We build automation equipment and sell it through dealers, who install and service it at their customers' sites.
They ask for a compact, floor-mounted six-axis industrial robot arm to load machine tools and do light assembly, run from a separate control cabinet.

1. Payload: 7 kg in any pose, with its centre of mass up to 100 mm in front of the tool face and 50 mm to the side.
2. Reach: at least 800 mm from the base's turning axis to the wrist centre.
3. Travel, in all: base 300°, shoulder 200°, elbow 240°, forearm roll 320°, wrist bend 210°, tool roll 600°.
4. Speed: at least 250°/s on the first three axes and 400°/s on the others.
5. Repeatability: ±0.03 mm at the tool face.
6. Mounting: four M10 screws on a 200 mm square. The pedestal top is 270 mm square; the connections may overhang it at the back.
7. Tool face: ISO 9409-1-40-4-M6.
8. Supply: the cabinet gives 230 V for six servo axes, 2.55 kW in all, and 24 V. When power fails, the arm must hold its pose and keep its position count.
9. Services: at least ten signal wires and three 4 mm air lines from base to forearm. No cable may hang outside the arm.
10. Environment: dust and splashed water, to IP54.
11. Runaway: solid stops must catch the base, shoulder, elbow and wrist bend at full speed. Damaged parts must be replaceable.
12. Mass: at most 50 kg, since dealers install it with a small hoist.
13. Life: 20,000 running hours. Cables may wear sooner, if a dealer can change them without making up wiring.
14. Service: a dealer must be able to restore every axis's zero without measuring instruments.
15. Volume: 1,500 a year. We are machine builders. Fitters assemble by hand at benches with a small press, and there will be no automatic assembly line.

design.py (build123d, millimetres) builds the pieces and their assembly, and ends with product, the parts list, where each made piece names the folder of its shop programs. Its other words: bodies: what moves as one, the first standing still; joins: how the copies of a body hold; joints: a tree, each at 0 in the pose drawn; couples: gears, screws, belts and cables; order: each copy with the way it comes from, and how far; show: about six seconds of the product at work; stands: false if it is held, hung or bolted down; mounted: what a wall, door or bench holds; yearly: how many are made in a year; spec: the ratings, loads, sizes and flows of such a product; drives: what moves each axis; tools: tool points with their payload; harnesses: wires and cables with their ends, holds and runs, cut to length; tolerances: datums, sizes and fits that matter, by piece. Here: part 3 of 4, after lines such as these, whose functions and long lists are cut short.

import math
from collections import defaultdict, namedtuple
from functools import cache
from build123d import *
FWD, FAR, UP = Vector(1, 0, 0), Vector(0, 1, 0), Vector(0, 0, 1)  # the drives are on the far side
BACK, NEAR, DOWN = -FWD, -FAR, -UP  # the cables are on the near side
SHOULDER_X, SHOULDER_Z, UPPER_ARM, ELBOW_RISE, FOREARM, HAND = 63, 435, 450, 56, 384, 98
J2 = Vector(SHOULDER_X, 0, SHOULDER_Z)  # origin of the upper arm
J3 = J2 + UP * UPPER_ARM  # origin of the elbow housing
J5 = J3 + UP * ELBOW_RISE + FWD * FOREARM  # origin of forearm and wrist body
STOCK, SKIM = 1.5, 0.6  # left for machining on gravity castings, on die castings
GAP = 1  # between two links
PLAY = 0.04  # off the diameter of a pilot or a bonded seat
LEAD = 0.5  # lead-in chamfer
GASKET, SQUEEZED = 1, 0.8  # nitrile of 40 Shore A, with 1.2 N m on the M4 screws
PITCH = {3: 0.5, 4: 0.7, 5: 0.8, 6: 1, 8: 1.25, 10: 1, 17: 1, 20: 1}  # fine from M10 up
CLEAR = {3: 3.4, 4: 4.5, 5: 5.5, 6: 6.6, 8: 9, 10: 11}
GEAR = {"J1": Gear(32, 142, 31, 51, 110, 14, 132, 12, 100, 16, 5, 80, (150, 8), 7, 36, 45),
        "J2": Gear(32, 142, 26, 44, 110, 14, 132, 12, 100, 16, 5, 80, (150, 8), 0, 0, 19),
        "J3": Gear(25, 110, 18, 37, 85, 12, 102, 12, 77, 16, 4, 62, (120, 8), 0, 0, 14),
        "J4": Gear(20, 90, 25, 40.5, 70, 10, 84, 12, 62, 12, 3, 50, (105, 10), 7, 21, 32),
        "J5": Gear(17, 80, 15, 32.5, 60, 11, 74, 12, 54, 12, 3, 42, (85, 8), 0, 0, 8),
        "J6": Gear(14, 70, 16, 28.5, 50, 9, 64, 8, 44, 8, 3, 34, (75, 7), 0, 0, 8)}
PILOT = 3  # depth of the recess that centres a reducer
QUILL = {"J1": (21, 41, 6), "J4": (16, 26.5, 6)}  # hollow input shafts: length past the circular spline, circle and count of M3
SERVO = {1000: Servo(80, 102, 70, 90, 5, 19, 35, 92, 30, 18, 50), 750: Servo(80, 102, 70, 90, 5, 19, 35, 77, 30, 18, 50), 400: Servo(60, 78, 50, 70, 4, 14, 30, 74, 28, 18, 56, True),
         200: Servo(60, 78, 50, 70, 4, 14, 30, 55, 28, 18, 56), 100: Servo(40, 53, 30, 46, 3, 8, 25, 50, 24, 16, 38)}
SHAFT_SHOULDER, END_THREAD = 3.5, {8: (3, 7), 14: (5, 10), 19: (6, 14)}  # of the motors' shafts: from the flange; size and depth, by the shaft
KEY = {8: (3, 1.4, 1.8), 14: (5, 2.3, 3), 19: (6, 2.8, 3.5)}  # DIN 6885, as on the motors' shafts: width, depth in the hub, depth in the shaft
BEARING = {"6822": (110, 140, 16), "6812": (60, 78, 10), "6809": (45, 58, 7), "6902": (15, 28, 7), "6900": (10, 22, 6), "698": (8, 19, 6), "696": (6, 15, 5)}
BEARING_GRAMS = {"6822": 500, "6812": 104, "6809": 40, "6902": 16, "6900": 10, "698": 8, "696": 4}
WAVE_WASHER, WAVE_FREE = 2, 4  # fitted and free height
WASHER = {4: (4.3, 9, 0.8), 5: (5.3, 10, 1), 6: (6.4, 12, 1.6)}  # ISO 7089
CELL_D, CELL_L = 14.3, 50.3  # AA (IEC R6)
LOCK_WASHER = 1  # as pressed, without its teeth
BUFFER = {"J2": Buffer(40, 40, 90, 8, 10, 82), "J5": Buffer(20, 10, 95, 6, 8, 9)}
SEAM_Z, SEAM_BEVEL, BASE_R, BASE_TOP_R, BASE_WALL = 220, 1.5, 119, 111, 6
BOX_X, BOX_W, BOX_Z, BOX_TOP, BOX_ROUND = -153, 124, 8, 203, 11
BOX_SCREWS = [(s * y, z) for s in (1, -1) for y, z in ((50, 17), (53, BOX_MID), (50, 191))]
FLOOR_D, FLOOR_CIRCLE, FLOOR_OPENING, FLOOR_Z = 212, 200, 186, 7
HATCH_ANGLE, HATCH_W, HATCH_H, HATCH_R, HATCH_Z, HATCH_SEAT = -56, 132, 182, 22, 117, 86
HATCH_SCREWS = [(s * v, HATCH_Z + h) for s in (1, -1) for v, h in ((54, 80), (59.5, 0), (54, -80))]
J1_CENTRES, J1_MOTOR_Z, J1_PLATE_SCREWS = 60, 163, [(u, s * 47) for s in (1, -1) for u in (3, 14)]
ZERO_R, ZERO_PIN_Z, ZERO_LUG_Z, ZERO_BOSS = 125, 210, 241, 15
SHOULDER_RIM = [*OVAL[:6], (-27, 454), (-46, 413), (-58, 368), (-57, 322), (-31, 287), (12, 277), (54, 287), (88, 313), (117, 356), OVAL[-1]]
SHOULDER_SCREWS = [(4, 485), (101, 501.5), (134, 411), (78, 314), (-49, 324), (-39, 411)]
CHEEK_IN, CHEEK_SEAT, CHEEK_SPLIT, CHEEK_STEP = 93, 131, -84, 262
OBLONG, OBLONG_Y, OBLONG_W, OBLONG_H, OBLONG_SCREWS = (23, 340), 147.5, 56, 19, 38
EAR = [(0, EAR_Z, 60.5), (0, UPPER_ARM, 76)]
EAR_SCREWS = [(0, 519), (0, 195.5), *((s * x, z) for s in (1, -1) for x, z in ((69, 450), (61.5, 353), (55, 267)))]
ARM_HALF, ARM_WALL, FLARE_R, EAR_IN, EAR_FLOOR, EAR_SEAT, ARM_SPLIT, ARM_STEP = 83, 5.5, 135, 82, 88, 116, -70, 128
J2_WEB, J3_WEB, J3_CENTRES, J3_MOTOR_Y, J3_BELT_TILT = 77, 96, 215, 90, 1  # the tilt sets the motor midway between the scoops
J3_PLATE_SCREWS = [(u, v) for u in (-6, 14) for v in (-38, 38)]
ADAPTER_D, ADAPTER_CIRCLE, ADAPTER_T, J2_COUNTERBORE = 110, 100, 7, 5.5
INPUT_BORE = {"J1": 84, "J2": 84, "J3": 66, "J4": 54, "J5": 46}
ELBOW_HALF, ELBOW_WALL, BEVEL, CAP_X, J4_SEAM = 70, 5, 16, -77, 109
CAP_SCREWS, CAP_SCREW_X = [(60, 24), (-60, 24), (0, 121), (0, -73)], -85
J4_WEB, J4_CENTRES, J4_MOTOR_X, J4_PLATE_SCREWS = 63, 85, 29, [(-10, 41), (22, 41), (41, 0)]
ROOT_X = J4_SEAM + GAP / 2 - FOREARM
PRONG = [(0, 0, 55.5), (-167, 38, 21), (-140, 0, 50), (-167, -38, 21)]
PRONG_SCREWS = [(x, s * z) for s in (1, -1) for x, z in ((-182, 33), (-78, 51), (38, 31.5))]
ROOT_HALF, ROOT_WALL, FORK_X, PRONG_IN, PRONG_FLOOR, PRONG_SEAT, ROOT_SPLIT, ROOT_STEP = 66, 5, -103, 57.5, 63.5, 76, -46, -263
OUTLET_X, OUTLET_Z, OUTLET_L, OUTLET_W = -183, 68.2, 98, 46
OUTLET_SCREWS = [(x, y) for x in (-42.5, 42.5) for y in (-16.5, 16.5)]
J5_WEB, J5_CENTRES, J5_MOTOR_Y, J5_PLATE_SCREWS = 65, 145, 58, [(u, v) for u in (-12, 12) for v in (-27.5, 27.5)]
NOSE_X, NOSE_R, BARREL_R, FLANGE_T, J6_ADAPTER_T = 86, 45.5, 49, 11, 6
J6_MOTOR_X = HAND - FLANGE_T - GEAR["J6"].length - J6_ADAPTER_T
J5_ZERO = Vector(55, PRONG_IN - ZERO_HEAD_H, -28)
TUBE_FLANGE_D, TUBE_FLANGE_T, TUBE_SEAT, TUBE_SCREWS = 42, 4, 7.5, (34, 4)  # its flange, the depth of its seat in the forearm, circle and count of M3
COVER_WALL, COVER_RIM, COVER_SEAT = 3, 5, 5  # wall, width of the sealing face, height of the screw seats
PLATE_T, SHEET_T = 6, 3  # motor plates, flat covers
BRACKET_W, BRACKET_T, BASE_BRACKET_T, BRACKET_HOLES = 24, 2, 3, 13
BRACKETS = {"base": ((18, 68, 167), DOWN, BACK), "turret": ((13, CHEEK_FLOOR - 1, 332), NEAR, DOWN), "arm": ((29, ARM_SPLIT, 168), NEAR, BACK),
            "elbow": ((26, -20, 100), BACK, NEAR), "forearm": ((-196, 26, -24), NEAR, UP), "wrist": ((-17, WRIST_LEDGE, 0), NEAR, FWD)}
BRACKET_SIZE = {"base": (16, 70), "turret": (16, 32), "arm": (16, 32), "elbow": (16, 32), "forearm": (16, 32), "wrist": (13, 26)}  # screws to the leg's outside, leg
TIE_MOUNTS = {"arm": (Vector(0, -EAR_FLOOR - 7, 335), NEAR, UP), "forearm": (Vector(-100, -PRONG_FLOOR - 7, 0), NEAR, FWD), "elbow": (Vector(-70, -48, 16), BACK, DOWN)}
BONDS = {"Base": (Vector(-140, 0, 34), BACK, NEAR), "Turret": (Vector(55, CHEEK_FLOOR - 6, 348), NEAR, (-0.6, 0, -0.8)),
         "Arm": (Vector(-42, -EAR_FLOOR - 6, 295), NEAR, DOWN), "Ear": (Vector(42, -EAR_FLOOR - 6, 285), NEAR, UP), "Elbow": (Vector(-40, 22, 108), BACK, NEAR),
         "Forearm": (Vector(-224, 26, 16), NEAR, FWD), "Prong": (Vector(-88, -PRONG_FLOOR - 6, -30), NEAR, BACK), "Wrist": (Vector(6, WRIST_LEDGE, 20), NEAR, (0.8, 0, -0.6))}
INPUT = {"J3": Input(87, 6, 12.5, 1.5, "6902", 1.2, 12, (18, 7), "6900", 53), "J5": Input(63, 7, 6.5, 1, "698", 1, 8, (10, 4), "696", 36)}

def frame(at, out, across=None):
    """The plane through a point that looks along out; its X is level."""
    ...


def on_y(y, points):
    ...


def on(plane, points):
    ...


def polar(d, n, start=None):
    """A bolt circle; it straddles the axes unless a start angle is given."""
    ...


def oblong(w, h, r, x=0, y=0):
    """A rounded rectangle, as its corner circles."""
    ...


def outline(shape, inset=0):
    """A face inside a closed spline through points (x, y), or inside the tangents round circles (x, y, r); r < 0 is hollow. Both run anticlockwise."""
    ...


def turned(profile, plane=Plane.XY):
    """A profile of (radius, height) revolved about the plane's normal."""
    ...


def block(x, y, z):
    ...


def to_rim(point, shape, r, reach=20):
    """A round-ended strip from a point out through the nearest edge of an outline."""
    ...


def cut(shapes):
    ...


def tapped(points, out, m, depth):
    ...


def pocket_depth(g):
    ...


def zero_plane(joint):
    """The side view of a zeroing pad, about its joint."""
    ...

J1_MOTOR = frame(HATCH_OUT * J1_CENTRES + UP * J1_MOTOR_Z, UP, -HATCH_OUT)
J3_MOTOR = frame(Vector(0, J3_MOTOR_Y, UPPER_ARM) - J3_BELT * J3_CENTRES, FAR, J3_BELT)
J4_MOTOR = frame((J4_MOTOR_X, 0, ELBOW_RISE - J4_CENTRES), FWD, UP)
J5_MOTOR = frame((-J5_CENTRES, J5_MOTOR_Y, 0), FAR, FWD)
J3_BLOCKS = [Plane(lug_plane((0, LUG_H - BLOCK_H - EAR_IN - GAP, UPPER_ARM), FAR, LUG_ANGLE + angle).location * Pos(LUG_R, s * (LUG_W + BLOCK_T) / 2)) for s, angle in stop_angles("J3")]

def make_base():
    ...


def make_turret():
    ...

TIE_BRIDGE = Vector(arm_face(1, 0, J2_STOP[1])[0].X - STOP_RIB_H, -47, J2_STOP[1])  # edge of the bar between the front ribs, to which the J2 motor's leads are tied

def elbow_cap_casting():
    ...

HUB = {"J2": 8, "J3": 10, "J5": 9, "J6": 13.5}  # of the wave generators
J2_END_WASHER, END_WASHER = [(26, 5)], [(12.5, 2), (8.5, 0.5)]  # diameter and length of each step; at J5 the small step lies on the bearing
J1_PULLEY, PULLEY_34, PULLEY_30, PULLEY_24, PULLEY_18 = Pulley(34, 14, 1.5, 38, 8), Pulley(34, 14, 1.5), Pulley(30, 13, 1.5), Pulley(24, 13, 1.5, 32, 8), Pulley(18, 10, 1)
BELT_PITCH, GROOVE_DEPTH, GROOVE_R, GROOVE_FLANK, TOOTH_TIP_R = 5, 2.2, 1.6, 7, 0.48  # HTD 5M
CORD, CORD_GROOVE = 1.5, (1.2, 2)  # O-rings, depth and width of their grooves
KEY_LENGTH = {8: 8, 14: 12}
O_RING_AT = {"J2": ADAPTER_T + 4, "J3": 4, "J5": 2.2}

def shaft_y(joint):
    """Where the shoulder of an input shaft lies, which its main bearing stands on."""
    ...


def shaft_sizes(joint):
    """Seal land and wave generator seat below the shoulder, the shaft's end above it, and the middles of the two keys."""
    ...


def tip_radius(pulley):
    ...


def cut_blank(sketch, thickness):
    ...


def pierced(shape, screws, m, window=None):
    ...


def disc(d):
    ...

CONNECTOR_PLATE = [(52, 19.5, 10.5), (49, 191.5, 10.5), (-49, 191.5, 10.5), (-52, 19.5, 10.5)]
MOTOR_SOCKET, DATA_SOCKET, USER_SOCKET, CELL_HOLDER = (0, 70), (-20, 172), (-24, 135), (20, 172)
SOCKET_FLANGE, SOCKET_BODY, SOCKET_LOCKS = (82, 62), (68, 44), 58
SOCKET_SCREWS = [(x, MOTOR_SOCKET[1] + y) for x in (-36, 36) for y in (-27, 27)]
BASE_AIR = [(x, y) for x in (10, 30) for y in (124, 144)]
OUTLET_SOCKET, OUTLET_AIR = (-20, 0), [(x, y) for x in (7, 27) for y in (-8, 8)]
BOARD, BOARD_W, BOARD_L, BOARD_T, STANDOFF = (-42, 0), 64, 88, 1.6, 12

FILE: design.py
BOARD_HOLES = [(x, y) for x in (-27, 27) for y in (-39, 39)]
FLOOR_PLATE_Z = FLOOR_Z - SQUEEZED - SHEET_T
OBLONG_SHAPE = oblong(OBLONG_W, OBLONG_H, 9)
OBLONG_POINTS = [(-OBLONG_SCREWS / 2, 0), (OBLONG_SCREWS / 2, 0)]


def make_connector_plate():
    with BuildPart() as plate:
        cut_blank(pierced(outline(CONNECTOR_PLATE), BOX_SCREWS, 4, outline(oblong(*SOCKET_BODY, 3, *MOTOR_SOCKET), -0.5)), SHEET_T)
        for points, m in ((SOCKET_SCREWS, 3), (BASE_AIR, 10), ([USER_SOCKET, DATA_SOCKET, CELL_HOLDER], 20)):
            tapped([(*p, SHEET_T) for p in points], UP, m, SHEET_T + 2 * PITCH[m])
    return plate.part


def make_floor_plate():
    with BuildPart() as plate:
        with BuildSketch() as shape:
            add(pierced(disc(FLOOR_D), polar(FLOOR_CIRCLE, 8), 4))
            with Locations([(BOARD[0] + x, BOARD[1] + y) for x, y in BOARD_HOLES]):
                Circle(2.1, mode=Mode.SUBTRACT)
        cut_blank(shape.sketch, SHEET_T)
    return plate.part


def make_oblong_plate():
    with BuildPart() as plate:  # closes the hole of the core's print
        cut_blank(pierced(outline(OBLONG_SHAPE), OBLONG_POINTS, 3), SHEET_T)
    return plate.part


def make_outlet_plate():
    with BuildPart() as plate:
        cut_blank(pierced(outline(oblong(OUTLET_L, OUTLET_W, 5)), OUTLET_SCREWS, 4), SHEET_T)
        for points, m in ((OUTLET_AIR, 10), ([OUTLET_SOCKET], 20)):
            tapped([(*p, SHEET_T) for p in points], UP, m, SHEET_T + 2 * PITCH[m])
    return plate.part


# A bundle that runs along a bracket's leg is tied in a neck, behind a head that the tie can't pass; one that crosses the leg is tied through the slot.
TIE_BAR, TIE_NECK, TIE_NOTCH, TIE_SLOT = 6, 12, 6, (7, 3)  # from the leg's end to the middle of the tie; neck across, and along


def tie_cuts(end):
    with BuildSketch() as cuts:
        with Locations([(end - TIE_BAR, s * BRACKET_W / 2) for s in (1, -1)]):
            RectangleRounded(TIE_NOTCH, BRACKET_W - TIE_NECK, 1)
        with Locations((end - TIE_BAR - TIE_NOTCH - TIE_SLOT[1] / 2, 0)):
            SlotOverall(*TIE_SLOT, rotation=90)
    return cuts.sketch


def bracket_flat(end):
    with BuildSketch() as flat:
        add(outline(oblong(end + 7, BRACKET_W, 2, (end - 7) / 2)))
        with GridLocations(1, BRACKET_HOLES, 1, 2):
            Circle(CLEAR[4] / 2, mode=Mode.SUBTRACT)
        add(tie_cuts(end), mode=Mode.SUBTRACT)
    return flat.sketch


def cable_bracket(reach, leg, t=BRACKET_T):
    """An angle with a hammer head for the cable tie"""
    with BuildPart() as bracket:
        with BuildSketch(Plane.XZ) as section:
            Polygon((-7, 0), (reach, 0), (reach, leg), (reach - t, leg), (reach - t, t), (-7, t), align=None)
            fillet(section.vertices().sort_by_distance((reach, 0, 0))[0], 2 * t)
            fillet(section.vertices().sort_by_distance((reach - t, t, 0))[0], t)
        extrude(amount=BRACKET_W / 2, both=True)
        fillet(bracket.edges().filter_by(Axis.Z).group_by(Axis.X)[0] + bracket.edges().filter_by(Axis.X).group_by(Axis.Z)[-1], 2)
        with GridLocations(1, BRACKET_HOLES, 1, 2):
            Hole(CLEAR[4] / 2)
        extrude(Plane(FWD * reach, UP, BACK) * tie_cuts(leg), t, dir=BACK, mode=Mode.SUBTRACT)
    return bracket.part


def make_cable_bracket():
    return cable_bracket(*BRACKET_SIZE["arm"])


def make_base_cable_bracket():
    return cable_bracket(*BRACKET_SIZE["base"], BASE_BRACKET_T)


def make_wrist_cable_bracket():
    return cable_bracket(*BRACKET_SIZE["wrist"])


def gasket(face):
    """Drawn as cut; the cover squeezes it by a fifth"""
    with BuildPart() as sheet:
        extrude(face, GASKET, dir=UP)
    return sheet.part


STRIP = 4  # under a flat plate: narrow, so that the plate squeezes it between the screws too


def rim_gasket(shape, screws, width=COVER_RIM):
    with BuildSketch() as window:
        add(outline(shape, width))
        add([outline(to_rim(p, shape, 5)) for p in screws], mode=Mode.SUBTRACT)
    return gasket(pierced(outline(shape), screws, 4, window.sketch))


def make_shoulder_gasket():
    return rim_gasket(SHOULDER_RIM, SHOULDER_SCREWS)


def make_elbow_gasket():
    return rim_gasket(EAR, EAR_SCREWS)


def make_forearm_gasket():
    return rim_gasket(PRONG, PRONG_SCREWS)


def make_cap_gasket():
    rim = frame((CAP_X - SQUEEZED + SKIM, 0, 0), BACK).to_local_coords(elbow_cap_casting().faces().sort_by(Axis.X)[-1])
    return gasket(pierced(rim, CAP_SCREWS, 4))

def make_hatch_gasket():
    return gasket(pierced(outline(oblong(HATCH_W, HATCH_H, HATCH_R, 0, HATCH_Z)), HATCH_SCREWS, 4, outline(oblong(110, 170, 24, 0, HATCH_Z))))


def make_connector_gasket():
    return rim_gasket(CONNECTOR_PLATE, BOX_SCREWS, STRIP)


def make_socket_gasket():
    return gasket(pierced(outline(oblong(*SOCKET_FLANGE, 4, *MOTOR_SOCKET)), SOCKET_SCREWS, 3, outline(oblong(*SOCKET_BODY, 3, *MOTOR_SOCKET), -1)))


def make_floor_gasket():
    with BuildSketch() as strip:
        Circle((FLOOR_CIRCLE + STRIP) / 2)
        Circle((FLOOR_CIRCLE - STRIP) / 2, mode=Mode.SUBTRACT)
        with Locations(polar(FLOOR_CIRCLE, 8)):
            Circle(5)
    return gasket(pierced(strip.sketch, polar(FLOOR_CIRCLE, 8), 4))


def make_oblong_gasket():
    return gasket(pierced(outline(OBLONG_SHAPE), OBLONG_POINTS, 3, outline(oblong(28, OBLONG_H - 2 * STRIP, 4))))


def make_outlet_gasket():
    return rim_gasket(oblong(OUTLET_L, OUTLET_W, 5), OUTLET_SCREWS, STRIP)


def make_encoder_board():
    with BuildPart() as board:
        with BuildSketch():
            Rectangle(BOARD_W, BOARD_L)
            with Locations(BOARD_HOLES):
                Circle(1.6, mode=Mode.SUBTRACT)
        extrude(amount=BOARD_T)
    return board.part


def thread(male, m, start, end):
    return {"male": male, "d": m, "pitch": PITCH[m], "from": list(start), "to": list(end)}


def ring(bore, d, z0, z1):
    return turned([(bore / 2, z0), (d / 2, z0), (d / 2, z1), (bore / 2, z1)])


def rods(points, d, z0, z1):
    return [Pos(x, y) * ring(0, d, z0, z1) for x, y in points]


@cache
def screw(standard, m, length):
    head, high, key = {"ISO4762": ({3: 5.5, 4: 7, 5: 8.5, 6: 10, 8: 13}[m], m, 0.8 * m), "ISO7380": (10.5 if m == 6 else 1.9 * m, 0.55 * m, 0.62 * m), "ISO4026": (m, 0, m / 2)}[standard]
    crest = [(head / 2, 0), (head / 2, high)] if standard == "ISO4762" else [(head / 2, 0), (head / 2, 0.15 * high), (0.42 * head, 0.55 * high), (0.22 * head, high)] if high else []
    with BuildPart() as body:
        add(turned([(0, -length), (m / 2, -length), (m / 2, 0), *crest, (0, high)]))
        with BuildSketch(Plane.XY.offset(high)):
            RegularPolygon(key / 2, 6, major_radius=False)
        extrude(amount=-0.45 * m, mode=Mode.SUBTRACT)
    return body.part


def race(inner, bore, d, z0, z1, pitch, roller, middle=None):
    """One ring of a rolling bearing; the inner one carries the rolling elements as a ridge."""
    r, z = pitch / 2 + (0 if inner else 0.05), (z0 + z1) / 2 if middle is None else middle
    return turned([((bore if inner else d) / 2, z0), (r, z0), (r, z - roller), (r + roller, z), (r, z + roller), (r, z1), ((bore if inner else d) / 2, z1)])


def ball_bearing(name, inner):
    bore, d, width = BEARING[name]
    pitch = bore + 0.32 * (d - bore)
    return race(inner, bore, d, 0, width, pitch, (d - bore) / 6)


@cache
def reducer(joint):
    """The parts of a strain wave unit, shape and threads of each; round, without teeth and balls"""
    g = GEAR[joint]
    r, teeth, holes = g.wave / 2, g.length - g.spline_t, rods(polar(g.ring_circle, g.ring_n), CLEAR[g.m], -1, g.length)
    with BuildPart() as flexspline:
        add([ring(g.wave, g.d - PLAY, g.cap, g.cap + 3), ring(g.wave, g.wave + 1.6, g.cap, g.length - 3)])
        if g.hollow:
            add(ring(g.shaft + 12, g.d - PLAY, 0, g.cap))
        cut(holes)
    with BuildPart() as outer:
        add(race(False, 0, g.d - PLAY, g.cap + 3, g.ring, g.spline_d + 3, g.size / 10))
        cut(holes)
    inner = race(True, g.wave + 5, 0, g.cap + 4, teeth, g.spline_d + 3, g.size / 10, (g.cap + 3 + g.ring) / 2)
    bolts = polar(g.spline_circle, g.spline_n)
    with BuildPart() as spline:
        add(ring(g.wave + 1.7, g.spline_d - PLAY, teeth, g.length))
        cut([ring(0, g.wave + 4, g.length - 2.5, g.length)] + rods(bolts, g.m, teeth, g.length))
        if g.hollow:
            add([ring(g.shaft + 12, g.wave + 4, g.length - 2.5, g.length), ring(g.shaft + 12, INPUT_BORE[joint] - 2, g.length, g.length + 6)])
    with BuildPart() as wave:
        add(ring(g.shaft, g.wave - 0.1, teeth, g.length - 3))
        if g.hollow:
            end, taps = g.length + QUILL[joint][0], polar(*QUILL[joint][1:])
            add(ring(g.hollow, g.shaft, 1, end - 3))
            add(ring(g.hollow, g.shaft - PLAY, end - 3, end))
            cut(rods(taps, 3, end - 9, end))
            threads = [thread(False, 3, (*p, end), (*p, end - 9)) for p in taps]
        else:
            (w, depth, _), z, hub, threads = KEY[g.shaft], hub_middle(joint), g.shaft + 16, []
            washer = GEAR_AT[joint].to_local_coords(END_AT[joint].origin).Z
            add(ring(g.shaft, hub, washer if joint == "J2" else z - HUB[joint] / 2, z + HUB[joint] / 2))
            cut(block((0, g.shaft / 2 + depth), (-w / 2, w / 2), (0, 2 * g.length)))
            if joint == "J6":
                cut(ring(0, END_WASHER[0][0] + 1.5, washer, g.length))
    parts = {"flexspline": (flexspline.part, []), "crossed roller outer ring": (outer.part, []), "crossed roller inner ring": (inner, []),
             "circular spline": (spline.part, [thread(False, g.m, (*p, g.length), (*p, teeth)) for p in bolts]), "wave generator": (wave.part, threads)}
    if g.hollow:
        parts |= {"cap bearing": (ring(g.shaft + 0.06, g.shaft + 12, 1, g.cap), []), "input bearing": (ring(g.shaft + 0.06, g.shaft + 12, g.length - 1, g.length + 5), [])}
    return parts


def hub_middle(joint):
    g = GEAR[joint]
    return g.length - 3 + HUB[joint] / 2 if joint == "J2" else g.length - g.spline_t - HUB[joint] / 2


MOUTH = {"Mini-Fit 2x3": (14.2, 10, 9.3), "Micro-Fit 2x3": (10.3, 7.3, 6.3), "JST PA 6": (14.4, 5.7, 4.8), "JST PHD 14": (16.2, 5.4, 4.8)}
SIGNAL_PLUG, USER_PLUG = "JST PA 6", "JST PHD 14"


def power_plug(watts):
    return "Mini-Fit 2x3" if watts >= 400 else "Micro-Fit 2x3"


def servo_sockets(watts):
    """The mouths of a motor's power and signal sockets; X runs along their rows."""
    s = SERVO[watts]
    if watts >= 750:
        return [Plane((32.5, y, -s.stator - s.brake), FAR, DOWN) for y in (-12, 12)]
    if watts == 100:
        return [Plane((-s.square / 2, 0, z), FAR, BACK) for z in (8 - s.stator, -s.stator - 3.5)]
    return [Plane((-8, y, -s.stator - s.brake - s.encoder), FAR, DOWN) for y in (-11, 11)]


def mouth(plane, plug):
    w, h, depth = MOUTH[plug]
    return plane * block((-w / 2, w / 2), (-h / 2, h / 2), (-depth, 1))


SERVO_FLANGE = {5: 10, 4: 7, 3: 5}  # thickness, by the size of its screws


@cache
def servo(watts):
    """Stator with housing, rotor with keyed shaft, brake and encoder; the face is z = 0."""
    s = SERVO[watts]
    brake_end, gap, shield, collar = -s.stator - s.brake, round(0.54 * s.square), round(0.15 * s.square + 4), round(1.25 * s.shaft)
    sockets = [mouth(*pair) for pair in zip(servo_sockets(watts), (power_plug(watts), SIGNAL_PLUG))]
    with BuildSketch() as face:
        Rectangle(s.square, s.square)
        Circle(s.corner / 2, mode=Mode.INTERSECT)
    with BuildSketch() as fluted:
        add(disc(s.cap) if s.slim else face.sketch)
        with PolarLocations(s.circle / 2 + 5, 4, 45):
            SlotCenterToCenter(10, 2 * s.m + 1, mode=Mode.SUBTRACT)
    with BuildPart() as stator:
        extrude(face.sketch, -SERVO_FLANGE[s.m])
        extrude(fluted.sketch, -s.stator)
        add(ring(0, s.pilot - PLAY, 0, 3))
        cut([ring(0, s.shaft + 0.06, -s.stator, 3), ring(0, collar + 0.08, -shield, 3), ring(0, gap + 1, shield - s.stator - 1, 1 - shield), *rods(polar(s.circle, 4), CLEAR[s.m], -12, 0), *sockets])
    with BuildPart() as rotor:
        (w, _, depth), (m, deep) = KEY[s.shaft], END_THREAD[s.shaft]
        add([ring(0, s.shaft - PLAY / 2, brake_end - 7, s.reach), ring(0, collar, -shield, SHAFT_SHOULDER), ring(0, gap, shield - s.stator, -shield), ring(0, gap, brake_end + 9, brake_end + 12)])
        add(block((0, s.shaft / 2 + w - depth), (-w / 2, w / 2), (0.2 * s.reach, s.reach)))
        cut(ring(0, m, s.reach - deep, s.reach))
    with BuildPart() as brake:
        extrude(Pos(0, 0, brake_end) * fluted.sketch, s.brake)
        cut([ring(0, s.shaft + 1, brake_end, 0), ring(0, gap + 1, brake_end + 8.8, brake_end + 12.2), *sockets])
    with BuildPart() as encoder:
        add(ring(0, s.cap, brake_end - s.encoder, brake_end))
        chamfer(encoder.edges().sort_by(Axis.Z)[0], 3)
        cut([ring(0, s.shaft + 1, brake_end - 8, brake_end), *sockets])
    return {"stator": stator.part, "rotor": rotor.part, "brake": brake.part, "encoder": encoder.part}


def lip_seal(bore, d, width, t=1.5):
    r, wide, lip = bore / 2 - 0.15, d / 2, 0.75 * width
    return turned([(wide, 0), (wide, -width), (wide - t, -width), (wide - t, -t), (r + t + 1, -t), (r + t, -lip), (r, 1 - lip), (r + 1, 0)])


def belt(motor, driven, centres, width):
    wheels = [(0, 0, tip_radius(motor)), (centres, 0, tip_radius(driven))]
    with BuildPart() as band:  # the back of the belt, without its teeth
        with BuildSketch():
            add(outline(wheels, -1.7))
            add(outline(wheels, -0.02), mode=Mode.SUBTRACT)
        extrude(amount=width / 2, both=True)
    return band.part


def parallel_key(d):
    with BuildPart() as key:
        with BuildSketch(Plane.YZ.offset(d / 2 - KEY[d][2])):
            SlotOverall(KEY_LENGTH[d] - 0.1, KEY[d][0], rotation=90)
        extrude(amount=KEY[d][0])
    return key.part


def screw_in(m, length, d, high, bore=0, deep=0, plug=None):
    """A threaded fitting: buffer, air coupling or round socket."""
    with BuildPart() as fitting:
        add([ring(0, m, -length, 0), ring(0, d, 0, high)])
        chamfer(fitting.edges().sort_by(Axis.Z)[-1], LEAD)
        if bore:
            cut(ring(0, bore, high - deep, high))
        if plug:
            cut(mouth(frame(DOWN * length, DOWN), plug))
    return fitting.part


def vent():
    with BuildPart() as plug:
        add([ring(0, 5, -5, 0), ring(0, 6, 0, 10), ring(0, 8, 10, 15)])
        chamfer(plug.edges().sort_by(Axis.Z)[-1], 1)
        with BuildSketch():
            RegularPolygon(4, 6, major_radius=False)
        extrude(amount=7)
    return plug.part


HOLDER_L, HOLDER_COLLAR, CELL_CAP_M, CELL_CAP_IN = 53, 8, 17, 6


def cell_holder():
    with BuildPart() as holder:
        add([screw_in(20, FITTING_LENGTH, 23, HOLDER_COLLAR), ring(0, 18, -HOLDER_L, -FITTING_LENGTH)])
        cut([ring(0, CELL_CAP_M, HOLDER_COLLAR - CELL_CAP_IN - 1.5, HOLDER_COLLAR), ring(0, CELL_D + 0.5, HOLDER_COLLAR - CELL_CAP_IN - CELL_L, HOLDER_COLLAR)])
    return holder.part


def cell_cap():
    """Without its contact spring and sealing ring"""
    with BuildPart() as cap:
        add(screw_in(CELL_CAP_M, CELL_CAP_IN, 23, 6))
        cut(block((-1, 1), (-8, 8), (3.5, 6)))
    return cap.part


def cell():
    return turned([(0, 0), (CELL_D / 2, 0), (CELL_D / 2, CELL_L - 1.2), (2.5, CELL_L - 1.2), (2.5, CELL_L), (0, CELL_L)])


MODULES = [(x, y) for y in (-11, 11) for x in (17, 0, -17)]  # of the motor socket, J1 to J6
SOCKET_DEPTH, SOCKET_T = 18, 2


def motor_socket():
    """The cable's hood seals on the flange, and two screws lock it there."""
    with BuildPart() as socket:
        extrude(pierced(outline(oblong(*SOCKET_FLANGE, 4, *MOTOR_SOCKET)), SOCKET_SCREWS, 3), SOCKET_T)
        extrude(outline(oblong(*SOCKET_BODY, 3, *MOTOR_SOCKET)), -SOCKET_DEPTH)
        cut(rods([(s * SOCKET_LOCKS / 2, MOTOR_SOCKET[1]) for s in (1, -1)], 5, -8, SOCKET_T))
        for (x, y), d in zip(MODULES, DRIVE.values()):
            cut(mouth(Plane((x, MOTOR_SOCKET[1] + y, -SOCKET_DEPTH), FWD, DOWN), power_plug(d.watts)))
            cut(rods([(x + u, MOTOR_SOCKET[1] + y + v) for u in (-3, 3) for v in (-6, 0, 6)], 3.5, -5, SOCKET_T))
    return socket.part


TIE_OFFSET, TIE_SADDLE = 11, 5


def tie_mount():
    with BuildPart() as mount:
        extrude(pierced(outline(oblong(22, 10, 2, 5)), [(0, 0)], 4), 2)
        add(block((TIE_OFFSET - 4.5, TIE_OFFSET + 4.5), (-3, 3), (2, TIE_SADDLE)))
        cut(block((TIE_OFFSET - 2.6, TIE_OFFSET + 2.6), (-3, 3), (2, 3.6)))
    return mount.part


# ================================================================ where things sit
def flexspline_face(mouth_at, out, joint):
    return frame(Vector(mouth_at) - out * pocket_depth(GEAR[joint]), out)


GEAR_AT = {"J1": flexspline_face(UP * (SEAM_Z + GAP / 2), DOWN, "J1"), "J2": flexspline_face(J2 + FAR * CHEEK_IN, NEAR, "J2"),
           "J3": flexspline_face(J3 + FAR * (EAR_IN - GAP), FAR, "J3"), "J4": frame(J5 + FWD * (ROOT_X + PILOT), BACK),
           "J5": flexspline_face(J5 + FAR * (PRONG_IN - GAP), FAR, "J5"), "J6": frame(J5 + FWD * (J6_MOTOR_X + J6_ADAPTER_T), FWD)}
MOTOR_AT = {"J1": J1_MOTOR, "J2": frame(J2 + FAR * (J2_WEB - ADAPTER_T), FAR), "J3": Plane(Pos(J2) * J3_MOTOR.location), "J4": Plane(Pos(J3) * J4_MOTOR.location),
            "J5": Plane(Pos(J5) * J5_MOTOR.location), "J6": frame(J5 + FWD * J6_MOTOR_X, FWD)}
CASE_AT = MOTOR_AT | {"J5": frame(MOTOR_AT["J5"].origin, FAR, UP)}  # the J5 motor's sockets look down
# Each axis: the links before and after it, whether the flexspline is on the later one, watts, copy of that motor, reduction, pulleys, rated and peak N m, degrees a second
# A torque is the lower of what the motor gives through the gearing (75%) and what the reducer bears. J2's bears 281 N m on average, and 4800 rpm; at full reach, 7 kg 100 off the flange ask 183.
Drive = namedtuple("Drive", "before after flex_moves watts copy ratio pulleys rated peak speed")
DRIVE = {"J1": Drive("base", "turret", True, 750, 1, 80, (J1_PULLEY, PULLEY_34), 140, 395, 360), "J2": Drive("turret", "upper arm", False, 1000, 1, 100, None, 238, 430, 288),
         "J3": Drive("upper arm", "elbow", True, 400, 1, 80, (PULLEY_24, PULLEY_24), 76, 178, 360), "J4": Drive("elbow", "forearm", True, 200, 1, 50, (PULLEY_24, PULLEY_30), 29, 73, 450),
         "J5": Drive("forearm", "wrist", True, 100, 1, 80, (PULLEY_18, PULLEY_18), 19, 56, 450), "J6": Drive("wrist", "flange", False, 100, 2, 50, None, 9, 23, 540)}
AXIS = {"J1": (Vector(0, 0, SEAM_Z), UP), "J2": (J2, FAR), "J3": (J3, FAR), "J4": (GEAR_AT["J4"].origin, FWD), "J5": (J5, FAR), "J6": (J5 + FWD * NOSE_X, FWD)}
GEAR_GRAMS = {"J1": 4500, "J2": 2940, "J3": 1310, "J4": 1380, "J5": 570, "J6": 410}
SERVO_DATA = {1000: (3400, 3.18, 3.8), 750: (2900, 2.39, 3.2), 400: (1600, 1.27, 1.5), 200: (1250, 0.64, 1.5), 100: (650, 0.32, 0.38)}  # grams, rated and brake N m
INPUT_AT = {"J3": frame(J3 + FAR * J3_WEB, NEAR), "J5": frame(J5 + FAR * J5_WEB, NEAR)}
SHAFT_AT = {j: frame(AXIS[j][0] + FAR * shaft_y(j), FAR) for j in INPUT}
SUPPORT = {"J2": ("6822", frame(J2 + NEAR * (CHEEK_IN - GAP), FAR)), "J3": ("6812", frame(J3 + NEAR * (EAR_IN - GAP), FAR)), "J5": ("6809", frame(J5 + NEAR * (PRONG_IN - GAP), FAR))}
MOTOR_PULLEY_AT = {j: MOTOR_AT[j].offset(z) for j, z in (("J1", 19), ("J3", 15.5), ("J4", 15), ("J5", 15))}
INPUT_PULLEY_AT = {j: GEAR_AT[j].offset(GEAR[j].length + QUILL[j][0] - 2 + DRIVE[j].pulleys[1].flange) for j in QUILL} | {
    j: frame(SHAFT_AT[j].origin + FAR * (i.pulley + DRIVE[j].pulleys[1].width), NEAR) for j, i in INPUT.items()}
ORIGIN = {"base": Vector(), "turret": Vector(), "arm": J2, "ear": J2, "elbow": J3, "forearm": J5, "prong": J5, "wrist": J5}
BOND_AT = {name: frame(ORIGIN[name.lower()] + at, out, way) for name, (at, out, way) in BONDS.items()}
BRACKET_AT = {link: frame(ORIGIN[link] + at + out * BRACKET_T, -out, way) if link in ("turret", "arm") else frame(ORIGIN[link] + at, out, way) for link, (at, out, way) in BRACKETS.items()}
MOUNT_AT = {link: frame(ORIGIN[link] + at, out, way) for link, (at, out, way) in TIE_MOUNTS.items()}
ZERO_PIN_AT = {"J1": frame((-ZERO_R, 0, ZERO_PIN_Z), DOWN)} | {  # each is pressed in with its slot along the radius
    j: frame(AXIS[j][0] + p, NEAR, Vector(p.X, 0, p.Z)) for j, p in (("J2", zero_plane("J2").origin), ("J3", zero_plane("J3").origin), ("J5", J5_ZERO))}
BALL_BEARINGS = {f"{j} support": place for j, place in SUPPORT.items()} | {f"{j} input": (i.bearing, SHAFT_AT[j]) for j, i in INPUT.items()} | {
    f"{j} pilot": (i.pilot, frame(AXIS[j][0] + FAR * (i.boss - LEAD), NEAR)) for j, i in INPUT.items()}
SPACER_AT = {j: MOTOR_AT[j].offset(SHAFT_SHOULDER) for j in ("J2", "J6")} | {j: frame(BALL_BEARINGS[f"{j} pilot"][1].origin, FAR) for j in INPUT}
END_AT = {j: MOTOR_AT[j].offset(SERVO[DRIVE[j].watts].reach + LEAD) for j in ("J2", "J6")} | {  # the faces under the end washers stand a little proud of the shafts
    j: BALL_BEARINGS[f"{j} pilot"][1].offset(BEARING[i.pilot][2]) for j, i in INPUT.items()}
TUBE_AT = GEAR_AT["J4"].offset(-TUBE_SEAT)
BLOCKS_AT = [Plane(Pos(J2) * seat.location) for seat in J3_BLOCKS]
TOOL_FACE = frame(J5 + FWD * HAND, FWD)
# The faces that gaskets lie on
SHOULDER_FACE, EAR_FACES = frame(NEAR * CHEEK_SEAT, NEAR), [frame(J2 + NEAR * EAR_SEAT, NEAR), frame(J2 + FAR * EAR_SEAT, FAR, BACK)]
PRONG_FACES, CAP_FACE = [frame(J5 + way * PRONG_SEAT, way) for way in (NEAR, FAR)], frame(J3 + FWD * CAP_X, BACK)
BOX_FACE, FLOOR_FACE = frame(FWD * BOX_X, BACK), frame(UP * FLOOR_Z, DOWN)
OBLONG_FACE, OUTLET_FACE = frame(on_y(OBLONG_Y, [OBLONG])[0], FAR), frame(J5 + (OUTLET_X, 0, OUTLET_Z), UP)
PLATE_TOP = SQUEEZED + SHEET_T
SOCKET_FACE = BOX_FACE.offset(PLATE_TOP + SQUEEZED)
HOLDER_AT = frame(on(BOX_FACE.offset(PLATE_TOP), [CELL_HOLDER])[0], BACK)
BOARD_AT = frame((*BOARD, FLOOR_PLATE_Z + STANDOFF), UP)


def spots(planes, points, height=0):
    """A plane at each point, at a height above each of the planes given."""
    return [Plane(p, plane.x_dir, plane.z_dir) for plane in (planes if isinstance(planes, list) else [planes]) for p in on(plane.offset(height), points)]


def facing(points, out, origin=Vector()):
    return [frame(origin + p, out) for p in points]


def flipped(plane):
    return Plane(plane.origin, plane.x_dir, -plane.z_dir)


def over_key(plane, height, shaft):
    """Where a set screw 5 long stands when its tip is on the key."""
    return frame(plane.from_local_coords((shaft / 2 + KEY[shaft][0] - KEY[shaft][2] + 5, 0, height)), plane.x_dir)


def hub_screws(plane, p, shaft):
    """The two set screws of a pulley's hub: on the key, and on the shaft."""
    height = -p.flange - p.hub / 2
    return [over_key(plane, height, shaft), frame(plane.from_local_coords((0, (shaft - PLAY / 2) / 2 + 5, height)), plane.y_dir)]


def motor_bolts(joint):
    s = SERVO[DRIVE[joint].watts]
    return spots(flipped(MOTOR_AT[joint]), polar(s.circle, 4), SERVO_FLANGE[s.m])


def plate_bolts(joint, washer=None):
    """Over the slots of a motor plate, on the side that a key reaches; on top of a washer if its size is given."""
    at, points = MOTOR_AT[joint], {"J1": J1_PLATE_SCREWS, "J3": J3_PLATE_SCREWS, "J4": J4_PLATE_SCREWS, "J5": J5_PLATE_SCREWS}[joint]
    seats = spots(at, points, PLATE_T) if joint in INPUT else facing(on(at, points), -at.z_dir)
    return [seat.offset(WASHER[washer][2] if washer else 0) for seat in seats]


def ring_bolts(joint):
    g = GEAR[joint]
    return spots(GEAR_AT[joint], polar(g.ring_circle, g.ring_n), g.ring)


def spline_bolts(joint, grip):
    g = GEAR[joint]
    return spots(GEAR_AT[joint], polar(g.spline_circle, g.spline_n), g.length + grip)


# ================================================================ the parts list, which the assembly fills in
PAINT, POLYURETHANE = "#c6c8ca paint", "#d9a520 plastic"  # fits, earth points and the seats of the covers' screws are masked from the paint
# The foundry brings the A356 castings to T6 before they are milled
CAST, DIE_CAST, SHEET, STEEL_SHEET = ("aluminium A356", PAINT), ("aluminium A380", PAINT), ("aluminium 5052-H32", PAINT), ("galvanised steel DX51D", PAINT)
BARE = ("aluminium 6061-T6", "aluminium")  # under the motors, to pass heat and earth
ALUMINIUM, SHAFT_STEEL, ACETAL, NYLON = ("aluminium 6061-T6", "anodised aluminium"), ("steel C45", "blackened steel"), ("acetal (POM)", "white plastic"), ("PA6", "black plastic")
RUBBER, BRACKET_STEEL, FITTING_STEEL = ("rubber NBR", "grey rubber"), ("structural steel S355", "zinc steel"), ("free-cutting steel 11SMnPb30", "nickel")
PIECES, BODIES, COPIES = {}, defaultdict(list), defaultdict(list)


def put(name, body, shape, places, entry):
    PIECES[name] = entry
    places = places if isinstance(places, list) else [places]
    copies = COPIES[name.removesuffix(", thread lock")]
    for _ in places:
        copies.append(f"{name}-{len(copies) + 1}")
        BODIES[body].append(copies[-1])
    return [(place.location if isinstance(place, Plane) else place) * shape for place in places]


SHAPES = {}


def made(name, body, make, stuff, places=Location()):
    if make not in SHAPES:
        SHAPES[make] = make()
    return put(name, body, SHAPES[make], places, {"folder": make.__name__[5:], "material": stuff[0], "finish": stuff[1]})


def bought(name, body, what, shape, places, **more):
    return put(name, body, shape, places, {"bought": what, **more})


def screws(name, body, size, places):
    standard, m, length = size.replace(" M", "x").split("x")
    return bought(name, body, size, screw(standard, int(m), int(length)), places, finish="zinc steel")


def washers(name, body, m, places):
    bore, d, thickness = WASHER[m]
    return bought(name, body, f"ISO7089 M{m}", ring(bore, d, 0, thickness), places, finish="zinc steel")


def dowels(name, body, d, length, places):
    return bought(name, body, f"ISO2338 {d}x{length}", ring(0, d, 0, length), places)


def input_body(joint):
    return f"{joint} input" if DRIVE[joint].pulleys else f"{joint} rotor"


def gear_part(name):
    joint, part = name.split(" ", 1)
    g, d, parts = GEAR[joint], DRIVE[joint], reducer(joint)
    shape, threads = parts[part]
    body = input_body(joint) if part == "wave generator" else d.after if d.flex_moves == (part in ("flexspline", "crossed roller outer ring", "cap bearing")) else d.before
    return bought(name, body, f"strain wave reducer SHG-{g.size}-{d.ratio}-2{'UH hollow shaft' if g.hollow else 'SO'}, size {g.size}, {d.ratio}:1, with crossed roller bearing", shape, GEAR_AT[joint],
                  material="alloy steel 42CrMo4", finish="steel", grams=round(GEAR_GRAMS[joint] * shape.volume / sum(s.volume for s, _ in parts.values())), threads=threads)


def servo_part(name, joint):
    d, part = DRIVE[joint], name.split()[-1]
    parts, (grams, torque, brake), s = servo(d.watts), SERVO_DATA[d.watts], SERVO[d.watts]
    (m, deep), rotor = END_THREAD[s.shaft], part == "rotor"
    return bought(name, f"{joint} rotor" if rotor else motor_link(joint),
                  f"AC servo motor {d.watts} W 230 V {torque} N m 6000 rpm, with {'round housing, ' * s.slim}keyed and tapped shaft, shaft oil seal, 24 V brake {brake} N m and absolute encoder",
                  parts[part], (MOTOR_AT if rotor else CASE_AT)[joint], finish={"rotor": "steel", "stator": "black paint", "brake": "dark grey paint", "encoder": "#b3261e plastic"}[part],
                  grams=round(grams * {"stator": 0.5, "rotor": 0.22, "brake": 0.23, "encoder": 0.05}[part]), threads=[thread(False, m, UP * s.reach, UP * (s.reach - deep))] * rotor)


def motor_link(joint):
    return DRIVE[joint].after if joint == "J2" else DRIVE[joint].before


def seal(name, body, bore, at):
    d, width = GEAR[name[:2]].seal
    return bought(name, body, f"radial shaft seal {bore}x{d}x{width} NBR", lip_seal(bore, d, width), at, material="rubber NBR", finish="black rubber")


def spline_seal(name, body):
    g = GEAR[name[:2]]
    return seal(name, body, g.spline_d, GEAR_AT[name[:2]].offset(pocket_depth(g) - LEAD))


def input_seal(name, body):
    i = INPUT[name[:2]]
    (bore, width), d = i.seal, BEARING[i.bearing][1]
    return bought(name, body, f"radial shaft seal {bore}x{d}x{width} FKM", lip_seal(bore, d, width, 0.8), flipped(INPUT_AT[name[:2]].offset(i.spigot - LEAD - width)), material="rubber FKM", finish="brown rubber")


def bearing_ring(name, body):
    size, at = BALL_BEARINGS[name.split(" bearing")[0]]
    return bought(name, body, "sealed ball bearing {}-2RS {}x{}x{}".format(size, *BEARING[size]), ball_bearing(size, "inner" in name), at, material="bearing steel 100Cr6", finish="steel",
                  grams=BEARING_GRAMS[size] // 2)


def wave_washer(name, body):
    size, at = SUPPORT[name[:2]]
    _, d, width = BEARING[size]
    room = ring(d - 5, d - 0.4, 0, WAVE_WASHER)  # the room that its waves take as fitted
    return bought(name, body, f"wave spring washer for a {d} mm bearing, {WAVE_FREE} free", room, at.offset(width), material="spring steel", finish="steel")


def circlip(name, body):
    i = INPUT[name[:2]]
    bore, d, width = BEARING[i.bearing]
    what, shape = (f"circlip DIN 472 {d}", ring(0.87 * d, 2 * round(0.525 * d, 1), -i.clip, 0)) if "bore" in name else (
        f"circlip DIN 471 {bore}", ring(2 * round(0.475 * bore, 2), bore + 2.5, width, width + i.clip - 0.2))
    return bought(name, body, what, shape - block((-d, 0), (-1.5, 1.5), (-9, 30)), SHAFT_AT[name[:2]], material="spring steel", finish="blackened steel", flexible=True)


def o_ring(name, body, at):
    bore = INPUT_BORE[name[:2]] - 2.5
    return bought(name, body, f"ORING {bore}x{CORD}", Solid.make_torus((bore + CORD) / 2, CORD / 2), at.offset(O_RING_AT[name[:2]]))


def shaft_keys(name):
    joint = name[:2]
    d = GEAR[joint].shaft
    return bought(name, input_body(joint), f"parallel key DIN 6885 A {KEY[d][0]}x{KEY[d][0]}x{KEY_LENGTH[d]}", parallel_key(d), [SHAFT_AT[joint].offset(z) for z in shaft_sizes(joint)[3]], material="steel C45", finish="steel")


def end_screw(name):
    joint = name[:2]
    size, washer = ("ISO4762 M6x16", J2_END_WASHER) if joint == "J2" else ("ISO7380 M3x8", END_WASHER)
    return screws(name, input_body(joint), size, over_end_washer(joint, washer))


def over_end_washer(joint, washer=END_WASHER):
    return END_AT[joint].offset(sum(length for _, length in washer))


def toothed_belt(name, centres, width):
    a, b = DRIVE[name[:2]].pulleys
    return bought(name, motor_link(name[:2]), f"toothed belt HTD {2 * centres + (a.teeth + b.teeth) * BELT_PITCH // 2}-5M-{width}, 5 mm pitch", belt(a, b, centres, width),
                  MOTOR_PULLEY_AT[name[:2]].offset(a.width / 2), material="rubber CR", finish="black rubber")


def stop_buffers(name, body, seats, origin=Vector()):
    b = BUFFER[name[:2]]
    return bought(name, body, f"polyurethane stop buffer {b.d}x{b.height}, {b.shore} Shore A, on a steel plate with M{b.m} stud", screw_in(b.m, b.stud, b.d, b.height), [Pos(origin) * seat.location for seat in seats],
                  finish=POLYURETHANE, grams=b.grams, threads=[thread(True, b.m, (0, 0, 0), (0, 0, -b.stud))])


def holder_part(name, shape, height, grams, *threads):
    return bought(name, "base", "sealed panel holder for one AA cell, M20x1, with screw cap, contact spring and two solder tags", shape, HOLDER_AT.offset(height),
                  material="PA6-GF30", finish="black plastic", grams=grams, threads=[thread(male, m, UP * start, UP * (start - length)) for male, m, start, length in threads])


def lock_washer(name, body, m, place):
    return bought(name, body, f"serrated lock washer DIN 6798 A {m + 0.3}", ring(m + 0.3, 2 * m, 0, LOCK_WASHER), place, material="spring steel", finish="zinc steel")


def earth_washer(name, body):
    return lock_washer(name, body, 4, BOND_AT[name.split()[0]].offset(RING_TERMINAL))


def earth_screw(name, body):
    return screws(name, body, "ISO7380 M4x8", BOND_AT[name.split()[0]].offset(RING_TERMINAL + LOCK_WASHER))


def fitting(name, body, what, m, length, d, high, bore, places, grams, plug=None):
    return bought(name, body, what, screw_in(m, length, d, high, bore, high + length - (0 if "air" in what else 6), plug), places, material="brass C360", finish="nickel", grams=grams,
                  threads=[thread(True, m, (0, 0, 0), (0, 0, -length))])


FITTING_LENGTH = 12  # sockets, couplings and vent come with a sealing ring under the collar, which isn't drawn
RING_TERMINAL = 1  # the harness's lug, between an earth screw's lock washer and the casting
AIR_FITTING = ("flush push-in bulkhead air coupling for 4 mm tube, M10x1", 10, FITTING_LENGTH, 13, 3, 2.5)
USER_FITTING = ("flush screened panel socket M12 12-pin 30 V, M20x1, with a 14-way header for pins and shell at its back", 20, FITTING_LENGTH, 23, 1.5, 12)


# ================================================================ wiring
# The cabinet, which is left out, holds the fuses, the six servo amplifiers, the brake outputs and the stop circuit; a stop cuts the amplifiers and lets the brakes close.
#   Motor phases   230 V from the amplifiers, 5.7 A (1000 W) to 1 A (100 W)   motor socket, one keyed module an axis, with earth
#   Brakes         24 V from the brake outputs, 0.4 A each                    the same modules
#   Encoders       24 V from the controller, 0.15 A in all, RS-485            data socket, then the encoder board, which makes their 5 V (0.1 A each; 4.8 V at J6 at the least); all inside screens
#   Turn counters  3.6 V from the cell in the connector plate                 through the encoder board; the cell is changed from outside, with the controller on
#   Earth          from the cabinet's earth bar                               the socket's frame, then 1 mm2 from link to link: 0.06 ohm to the wrist; the lugs take two wires
#   Tool           24 V and signals, 0.5 A a core; four air lines of 6 bar    user socket and couplings, screened through to the forearm
# Three harnesses, finished on the bench, part at plug pairs under the near elbow and forearm covers. Over the joints their wires lie loose and greased, so that each twists by itself.
# Over J1 and J4 they do so inside a slack braid, and a loop in the base and one in the elbow lengthen the stretch that twists.
PHASE = {1000: ("AWG18", 5.7), 750: ("AWG18", 4.4), 400: ("AWG22", 2.5), 200: ("AWG24", 1.5), 100: ("AWG24", 1)}
FLEX = "PTFE flex 600 V"
EARTH_WIRE = f"1 mm2 green-yellow {FLEX}"
USER_COLOURS = "brown blue white green pink yellow".split()
EAR_PARTING, PRONG_PARTING = J2 + UP * 280, J5 + BACK * 136


def motor_ends(k):
    """The four plugs of an axis: motor socket and board, power and signal."""
    d, at = DRIVE[f"J{k}"], CASE_AT[f"J{k}"]
    x, y = MODULES[k - 1]
    ends = {f"socket{k}": {"on": "Motor socket-1", "by": power_plug(d.watts), "at": on(SOCKET_FACE.offset(-SOCKET_DEPTH), [(x, MOTOR_SOCKET[1] + y)])[0], "out": FWD, "row": FAR, "keyed": f"code pin {k}"},
            f"board{k}": {"board": "Encoder board-1", "ref": f"J{k}", "keyed": f"label A{k}", "after": "@floor"}}
    parts = ("brake", "brake") if d.watts >= 750 else ("stator", "brake") if d.watts == 100 else ("encoder", "encoder")
    for name, plug, plane, part in zip(("power", "signal"), (power_plug(d.watts), SIGNAL_PLUG), servo_sockets(d.watts), parts):
        socket = Plane(at.location * plane.location)
        ends[f"{name}{k}"] = {"on": f"{d.watts} W motor {part}-{d.copy}", "by": plug, "at": socket.origin, "out": socket.z_dir, "row": socket.x_dir}
    return ends


def pin(end, k, n):
    """The plugs in the ear carry J4, J5 and J6, six pins each."""
    return str(n + 6 * (k - 4) * end.startswith("ear"))


def motor_wires(k, start, end):
    size, amps = PHASE[DRIVE[f"J{k}"].watts]
    cores = [("U", f"{size} red", amps), ("V", f"{size} white", amps), ("W", f"{size} black", amps), ("PE", f"{size} green-yellow", 0), ("BRAKE", "AWG26 yellow", 0.4), ("RETURN", "AWG26 blue", 0.4)]
    return [[f"{net}{k}", f"{start}.{pin(start, k, n)}", f"{end}.{pin(end, k, n)}", f"{wire} {FLEX}", load] for n, (net, wire, load) in enumerate(cores, 1)]


def encoder_cable(k, start, end):
    cores = [("+5V", "red", 0.1), ("GND", "black", 0.1), ("VBAT", "orange", 0.001), ("SCREEN", "grey", 0), (f"D{k}A", "blue", 0.03), (f"D{k}B", "white", 0.03)]
    return {"kind": "5x0.08 screened robot cable PTFE, with a twisted pair", "d": 2.5, "from": start, "to": end,
            "cores": [[net, pin(start, k, n), pin(end, k, n), colour, load] for n, (net, colour, load) in enumerate(cores, 1)]}


def tool_lines(start, end, inlet, outlet):
    cores = [[[f"USER{n}", str(n), str(n), colour, 0.5] for n, colour in enumerate(USER_COLOURS, 1 + 6 * k)] + [["SHELL", str(13 + k), str(13 + k), "grey", 0]] for k in (0, 1)]
    return ([{"kind": "6x0.08 screened robot cable PTFE", "d": 2.8, "from": start, "to": end, "cores": half} for half in cores]
            + [{"kind": "PU hose 4x2.5", "d": 4, "from": f"{inlet}{k}", "to": f"{outlet}{k}"} for k in range(1, 5)])


def earth_wires(*ends):
    return [["PE", f"{a}.1", f"{b}.1", EARTH_WIRE] for a, b in zip(ends, ends[1:])]


def lugs(*names, later=False):
    return {f"{name} lug": {"on": f"{name} earth screw-1", "by": "ring M4", "at": BOND_AT[name].origin, "out": BOND_AT[name].x_dir, "row": BOND_AT[name].z_dir}
            | ({"after": f"{name} earth screw-1"} if later else {}) for name in names}

def ear_plugs(other, out):
    places = {"ear power": ("Micro-Fit 2x9", -17, -98), "ear signal": ("Micro-Fit 2x10", 17, -98), "ear user": ("Micro-Fit 2x7", -17, -113)} | {f"ear air{k}": ("fitting", 9 * k - 7, -113) for k in range(1, 5)}
    return {name: {"body": "upper arm", "by": by, "at": EAR_PARTING + (x, y, 0), "out": out, "row": FWD, "mates": f"{other}.{name}"} for name, (by, x, y) in places.items()}


def prong_plugs(other, out):
    places = {"prong power": ("Micro-Fit 2x3", 9), "prong signal": ("Micro-Fit 2x4", -6)}
    return {name: {"body": "forearm", "by": by, "at": PRONG_PARTING + (0, -75, z), "out": out, "row": UP, "mates": f"{other}.{name}", "after": "Prong earth screw-1"} for name, (by, z) in places.items()}


def socket_back(face, point):
    return spots(face, [point], PLATE_TOP - FITTING_LENGTH)[0]


def solder_cups(copy, back, count):
    """The last is the tag of the socket's shell."""
    cups = polar(0.8 * count, count - 1) + [(9, 0)]
    return {"on": copy, "by": "solder", "at": back.origin, "out": -back.z_dir, "pins": {str(n): p for n, p in enumerate(on(back, cups), 1)}}


def user_plug(copy, back):
    return {"on": copy, "by": USER_PLUG, "at": back.origin, "out": -back.z_dir, "row": back.x_dir}


def frame_terminal(side):
    return {"on": "Motor socket-1", "by": "ferrule", "at": on(SOCKET_FACE.offset(-SOCKET_DEPTH), [(side * SOCKET_LOCKS / 2, MOTOR_SOCKET[1])])[0], "out": FWD}


def air_ends(name, piece, face, points):
    return {f"{name}{k}": {"on": f"{piece}-{k}", "by": "fitting", "at": p, "out": -face.z_dir} for k, p in enumerate(on(face.offset(PLATE_TOP - FITTING_LENGTH), points), 1)}


def bracket_tie(copy, link, bundle):
    (reach, leg), at = BRACKET_SIZE[link], BRACKET_AT[link]
    return {"tie": copy, "at": at.from_local_coords((reach + bundle / 2, 0, leg - TIE_BAR)), "along": at.y_dir if link == "forearm" else at.z_dir}


def mount_tie(copy, link, bundle):
    return {"tie": copy, "at": MOUNT_AT[link].from_local_coords((TIE_OFFSET, 0, TIE_SADDLE + bundle / 2)), "along": MOUNT_AT[link].x_dir}


def led(origin, *points):
    return [origin + p for p in points]


def plugs(axes, *names):
    return {f"{name}{k}": motor_ends(k)[f"{name}{k}"] for k in axes for name in names}


UPPER_AXES = range(2, 7)
TRUNK_NETS = ["+24V_IN", "GND", *(f"D{k}{side}" for k in range(1, 7) for side in "AB"), "VBAT_SENSE", "SCREEN"]
TRUNK_COLOURS = ["red", "black"] + [core for colour in "blue green yellow brown violet pink".split() for core in (colour, "white")] + ["orange", "grey"]
HARNESSES = [
    {"name": "Arm", "after": "Ear earth screw-1",
     "ends": plugs(UPPER_AXES, "socket", "board") | plugs((2, 3), "power", "signal") | air_ends("inlet", "Base air coupling", BOX_FACE, BASE_AIR) | ear_plugs("Forearm", DOWN) | lugs("Turret", "Arm")
     | {"user": user_plug("User socket-1", socket_back(BOX_FACE, USER_SOCKET)), "frame": frame_terminal(-1)},
     "holds": {"base": bracket_tie("Base cable bracket-1", "base", 15), "turret": bracket_tie("Cable bracket-1", "turret", 15), "arm": bracket_tie("Cable bracket-2", "arm", 15),
               "fan": {"at": (-32, 56, 140), "along": (-0.75, -0.66, 0)}, "powers": {"at": (-72, 8, 88), "along": (-0.5, -0.3, -0.8)},
               "motor2": {"tie": "Upper arm-1", "at": J2 + TIE_BRIDGE + BACK * 3, "along": UP}, "window": {"at": J2 + (0, -66, 218), "along": (0, -0.5, 0.9)}},
     "runs": [["base", 55, "fan"], ["fan", 90, "powers"], *(["powers", 82, f"socket{k}"] for k in UPPER_AXES), ["powers", 90, "frame"],
              *(["fan", 154 - 3 * k, (-42, 26, 115), f"board{k}"] for k in UPPER_AXES), *(["fan", 135 + x // 2, f"inlet{k}"] for k, (x, _) in enumerate(BASE_AIR, 1)), ["fan", 135, "user"],
              {"via": ["base", 450, (-3, 69, 58), (2, 35, 27), (0, 1, 58), (0, 0, 200), (0, 0, 270), (9, -20, 301), "turret"], "cover": "braid"}, ["turret", 92, (20, -108, 310), "Turret lug"],
              ["turret", 435, (12, -112, 315), (10, -126, 365), *led(J2, (-30, -124, -15), (-5, -97, 20), (-5, -56, 57), (0, -12, 115), (5, -12, 155)), "arm"],
              {"via": ["arm", 165, *led(J2, (12, -62, 182), (26, -48, 190), (32, -34, 150), (33, -44, 115)), "motor2"], "cover": "braid"},
              ["motor2", 86, *led(J2, (38, -58, 52), (38, -70, 23)), "power2"], ["motor2", 117, *led(J2, (48, -57, 22), (40, -68, -2)), "signal2"],
              ["arm", 90, *led(J2, (-10, -62, 185), (-18, -58, 215)), "power3"], ["arm", 92, *led(J2, (10, -60, 190), (14, -52, 215)), "signal3"],
              ["arm", 65, J2 + (4, -60, 186), "window"], ["window", 70, "ear power"], ["window", 70, "ear signal"], ["window", 81, "ear user"], *(["window", 83 + 2 * k, f"ear air{k}"] for k in range(1, 5)),
              ["window", 92, J2 + (-26, -98, 255), "Arm lug"]],
     "wires": [wire for k in UPPER_AXES for wire in motor_wires(k, f"socket{k}", f"power{k}" if k < 4 else "ear power")] + earth_wires("frame", "Turret lug", "Arm lug"),
     "cables": [encoder_cable(k, f"board{k}", f"signal{k}" if k < 4 else "ear signal") for k in UPPER_AXES] + tool_lines("user", "ear user", "inlet", "ear air")},
    {"name": "Forearm", "after": "J5 belt-1",
     "ends": ear_plugs("Arm", UP) | plugs((4, 5), "power", "signal") | prong_plugs("Wrist", BACK) | air_ends("outlet", "Outlet air coupling", OUTLET_FACE, OUTLET_AIR) | lugs("Ear", "Elbow", "Forearm")
     | {"tool": user_plug("User socket-2", socket_back(OUTLET_FACE, OUTLET_SOCKET))},
     "holds": {"ear": mount_tie("Tie mount-1", "arm", 13), "elbow": bracket_tie("Cable bracket-3", "elbow", 13), "motor4": mount_tie("Tie mount-3", "elbow", 5),
               "forearm": bracket_tie("Cable bracket-4", "forearm", 13)},
     "runs": [["ear power", 63, "ear"], ["ear signal", 63, "ear"], ["ear user", 62, "ear"], *([f"ear air{k}", 64 + 3 * k, "ear"] for k in range(1, 5)), ["Ear lug", 74, "ear"],
              ["ear", 262, *led(J3, (-8, -112, -50), (-6, -95, -5), (4, -52, 18), (22, -46, 56), (24, -45, 90)), "elbow"],
              ["elbow", 120, *led(J3, (-40, -46, 104), (-58, -24, 106)), "Elbow lug"],
              {"via": ["elbow", 148, *led(J3, (-55, -51, 82), (-80, -48, 40)), "motor4"], "cover": "braid"},
              ["motor4", 116, *led(J3, (-84, -42, -42), (-96, -5, -50)), "power4"], ["motor4", 98, *led(J3, (-86, -48, -36), (-98, -28, -40)), "signal4"],
              {"via": ["elbow", 435, *led(J3, (-68, -40, 98), (-90, -16, 80), (-68, 6, 56), (0, 0, ELBOW_RISE), (120, 0, ELBOW_RISE)), "forearm"], "cover": "braid"},
              ["forearm", 118, *led(J5, (-176, 20, 8), (-194, 30, 24)), "tool"], *(["forearm", 112 + x // 3, J5 + (-176, 4 * y, 18), f"outlet{k}"] for k, (x, y) in enumerate(OUTLET_AIR, 1)),
              *(["forearm", 105, *led(J5, (-176, y / 2, -22), (-162, y, -50)), f"{name}5"] for name, y in (("power", 16), ("signal", 4))), ["forearm", 85, J5 + (-178, 12, 8), "Forearm lug"],
              *(["forearm", 105, *led(J5, (-178, -22, z / 2), (-168, -58, z)), f"prong {name}"] for name, z in (("power", 9), ("signal", -6)))],
     "wires": [wire for k in (4, 5, 6) for wire in motor_wires(k, "ear power", f"power{k}" if k < 6 else "prong power")] + earth_wires("Ear lug", "Elbow lug", "Forearm lug"),
     "cables": [encoder_cable(k, "ear signal", f"signal{k}" if k < 6 else "prong signal") for k in (4, 5, 6)] + tool_lines("ear user", "tool", "ear air", "outlet")},
    {"name": "Wrist", "after": "J6 spline screw, thread lock-8", "ends": prong_plugs("Forearm", FWD) | plugs([6], "power", "signal") | lugs("Prong", "Wrist", later=True),
     "holds": {"prong": mount_tie("Tie mount-2", "forearm", 5) | {"after": "Prong earth screw-1"}, "wrist": bracket_tie("Wrist cable bracket-1", "wrist", 5)},
     "runs": [["prong power", 42, "prong"], ["prong signal", 41, "prong"], ["Prong lug", 58, J5 + (-113, -75, -17), "prong"],
              ["prong", 160, *led(J5, (-50, -80, 20), (-15, -83, 34), (2, -76, 14)), "wrist"], ["wrist", 28, "power6"], ["wrist", 27, "signal6"], ["wrist", 44, J5 + (16, -35, 3), "Wrist lug"]],
     "wires": motor_wires(6, "prong power", "power6") + earth_wires("Prong lug", "Wrist lug"), "cables": [encoder_cable(6, "prong signal", "signal6")]},
    {"name": "Base earth", "after": "Prong earth screw-1", "ends": {"frame": frame_terminal(1)} | lugs("Base"),
     "runs": [["frame", 130, (-105, -38, 55), (-125, -38, 34), "Base lug"]], "wires": earth_wires("frame", "Base lug")},
    {"name": "J1 power", "after": "Prong earth screw-1", "ends": plugs([1], "socket", "power"),
     "runs": [{"via": ["power1", 220, (10, -45, 28), (-60, -55, 45), "socket1"], "cover": "braid"}], "wires": motor_wires(1, "socket1", "power1")},
    {"name": "J1 encoder", "after": "Prong earth screw-1", "ends": plugs([1], "board", "signal"),
     "runs": [["signal1", 140, (-5, -42, 28), (-22, -56, 52), (-32, -38, 58), "board1"]], "cables": [encoder_cable(1, "board1", "signal1")]},
    {"name": "Data trunk", "after": "@floor",
     "ends": {"board": {"board": "Encoder board-1", "ref": "J7"}, "data": solder_cups("Data socket-1", socket_back(BOX_FACE, DATA_SOCKET), len(TRUNK_NETS)),
              "cell": {"on": "Cell holder-1", "by": "solder", "at": HOLDER_AT.offset(-HOLDER_L).origin, "out": FWD, "row": FAR, "pitch": 8}},
     "runs": [["board", 245, (-52, -8, 70), (-52, 0, 135), (-90, 18, 172), "data"], {"via": ["board", 205, (-50, -22, 70), (-48, -30, 145), "cell"], "cover": "sleeve"}],
     "wires": [[net, f"cell.{n}", f"board.{len(TRUNK_NETS) + n}", f"AWG26 {colour} PTFE", 0.001] for n, (net, colour) in enumerate((("CELL", "red"), ("GND", "black")), 1)],
     "cables": [{"kind": "8x2x0.08 screened twisted pair cable PTFE", "d": 5.5, "from": "board", "to": "data",
                 "cores": [[net, str(n), str(n), colour, 0.15 if n < 3 else 0.03] for n, (net, colour) in enumerate(zip(TRUNK_NETS, TRUNK_COLOURS), 1)]}]}]

if __name__ == "__main__":
    assembly = Compound(children=[
        *made("Base", "base", make_base, CAST),  # Base
        *made("Turret", "turret", make_turret, CAST),  # Turret
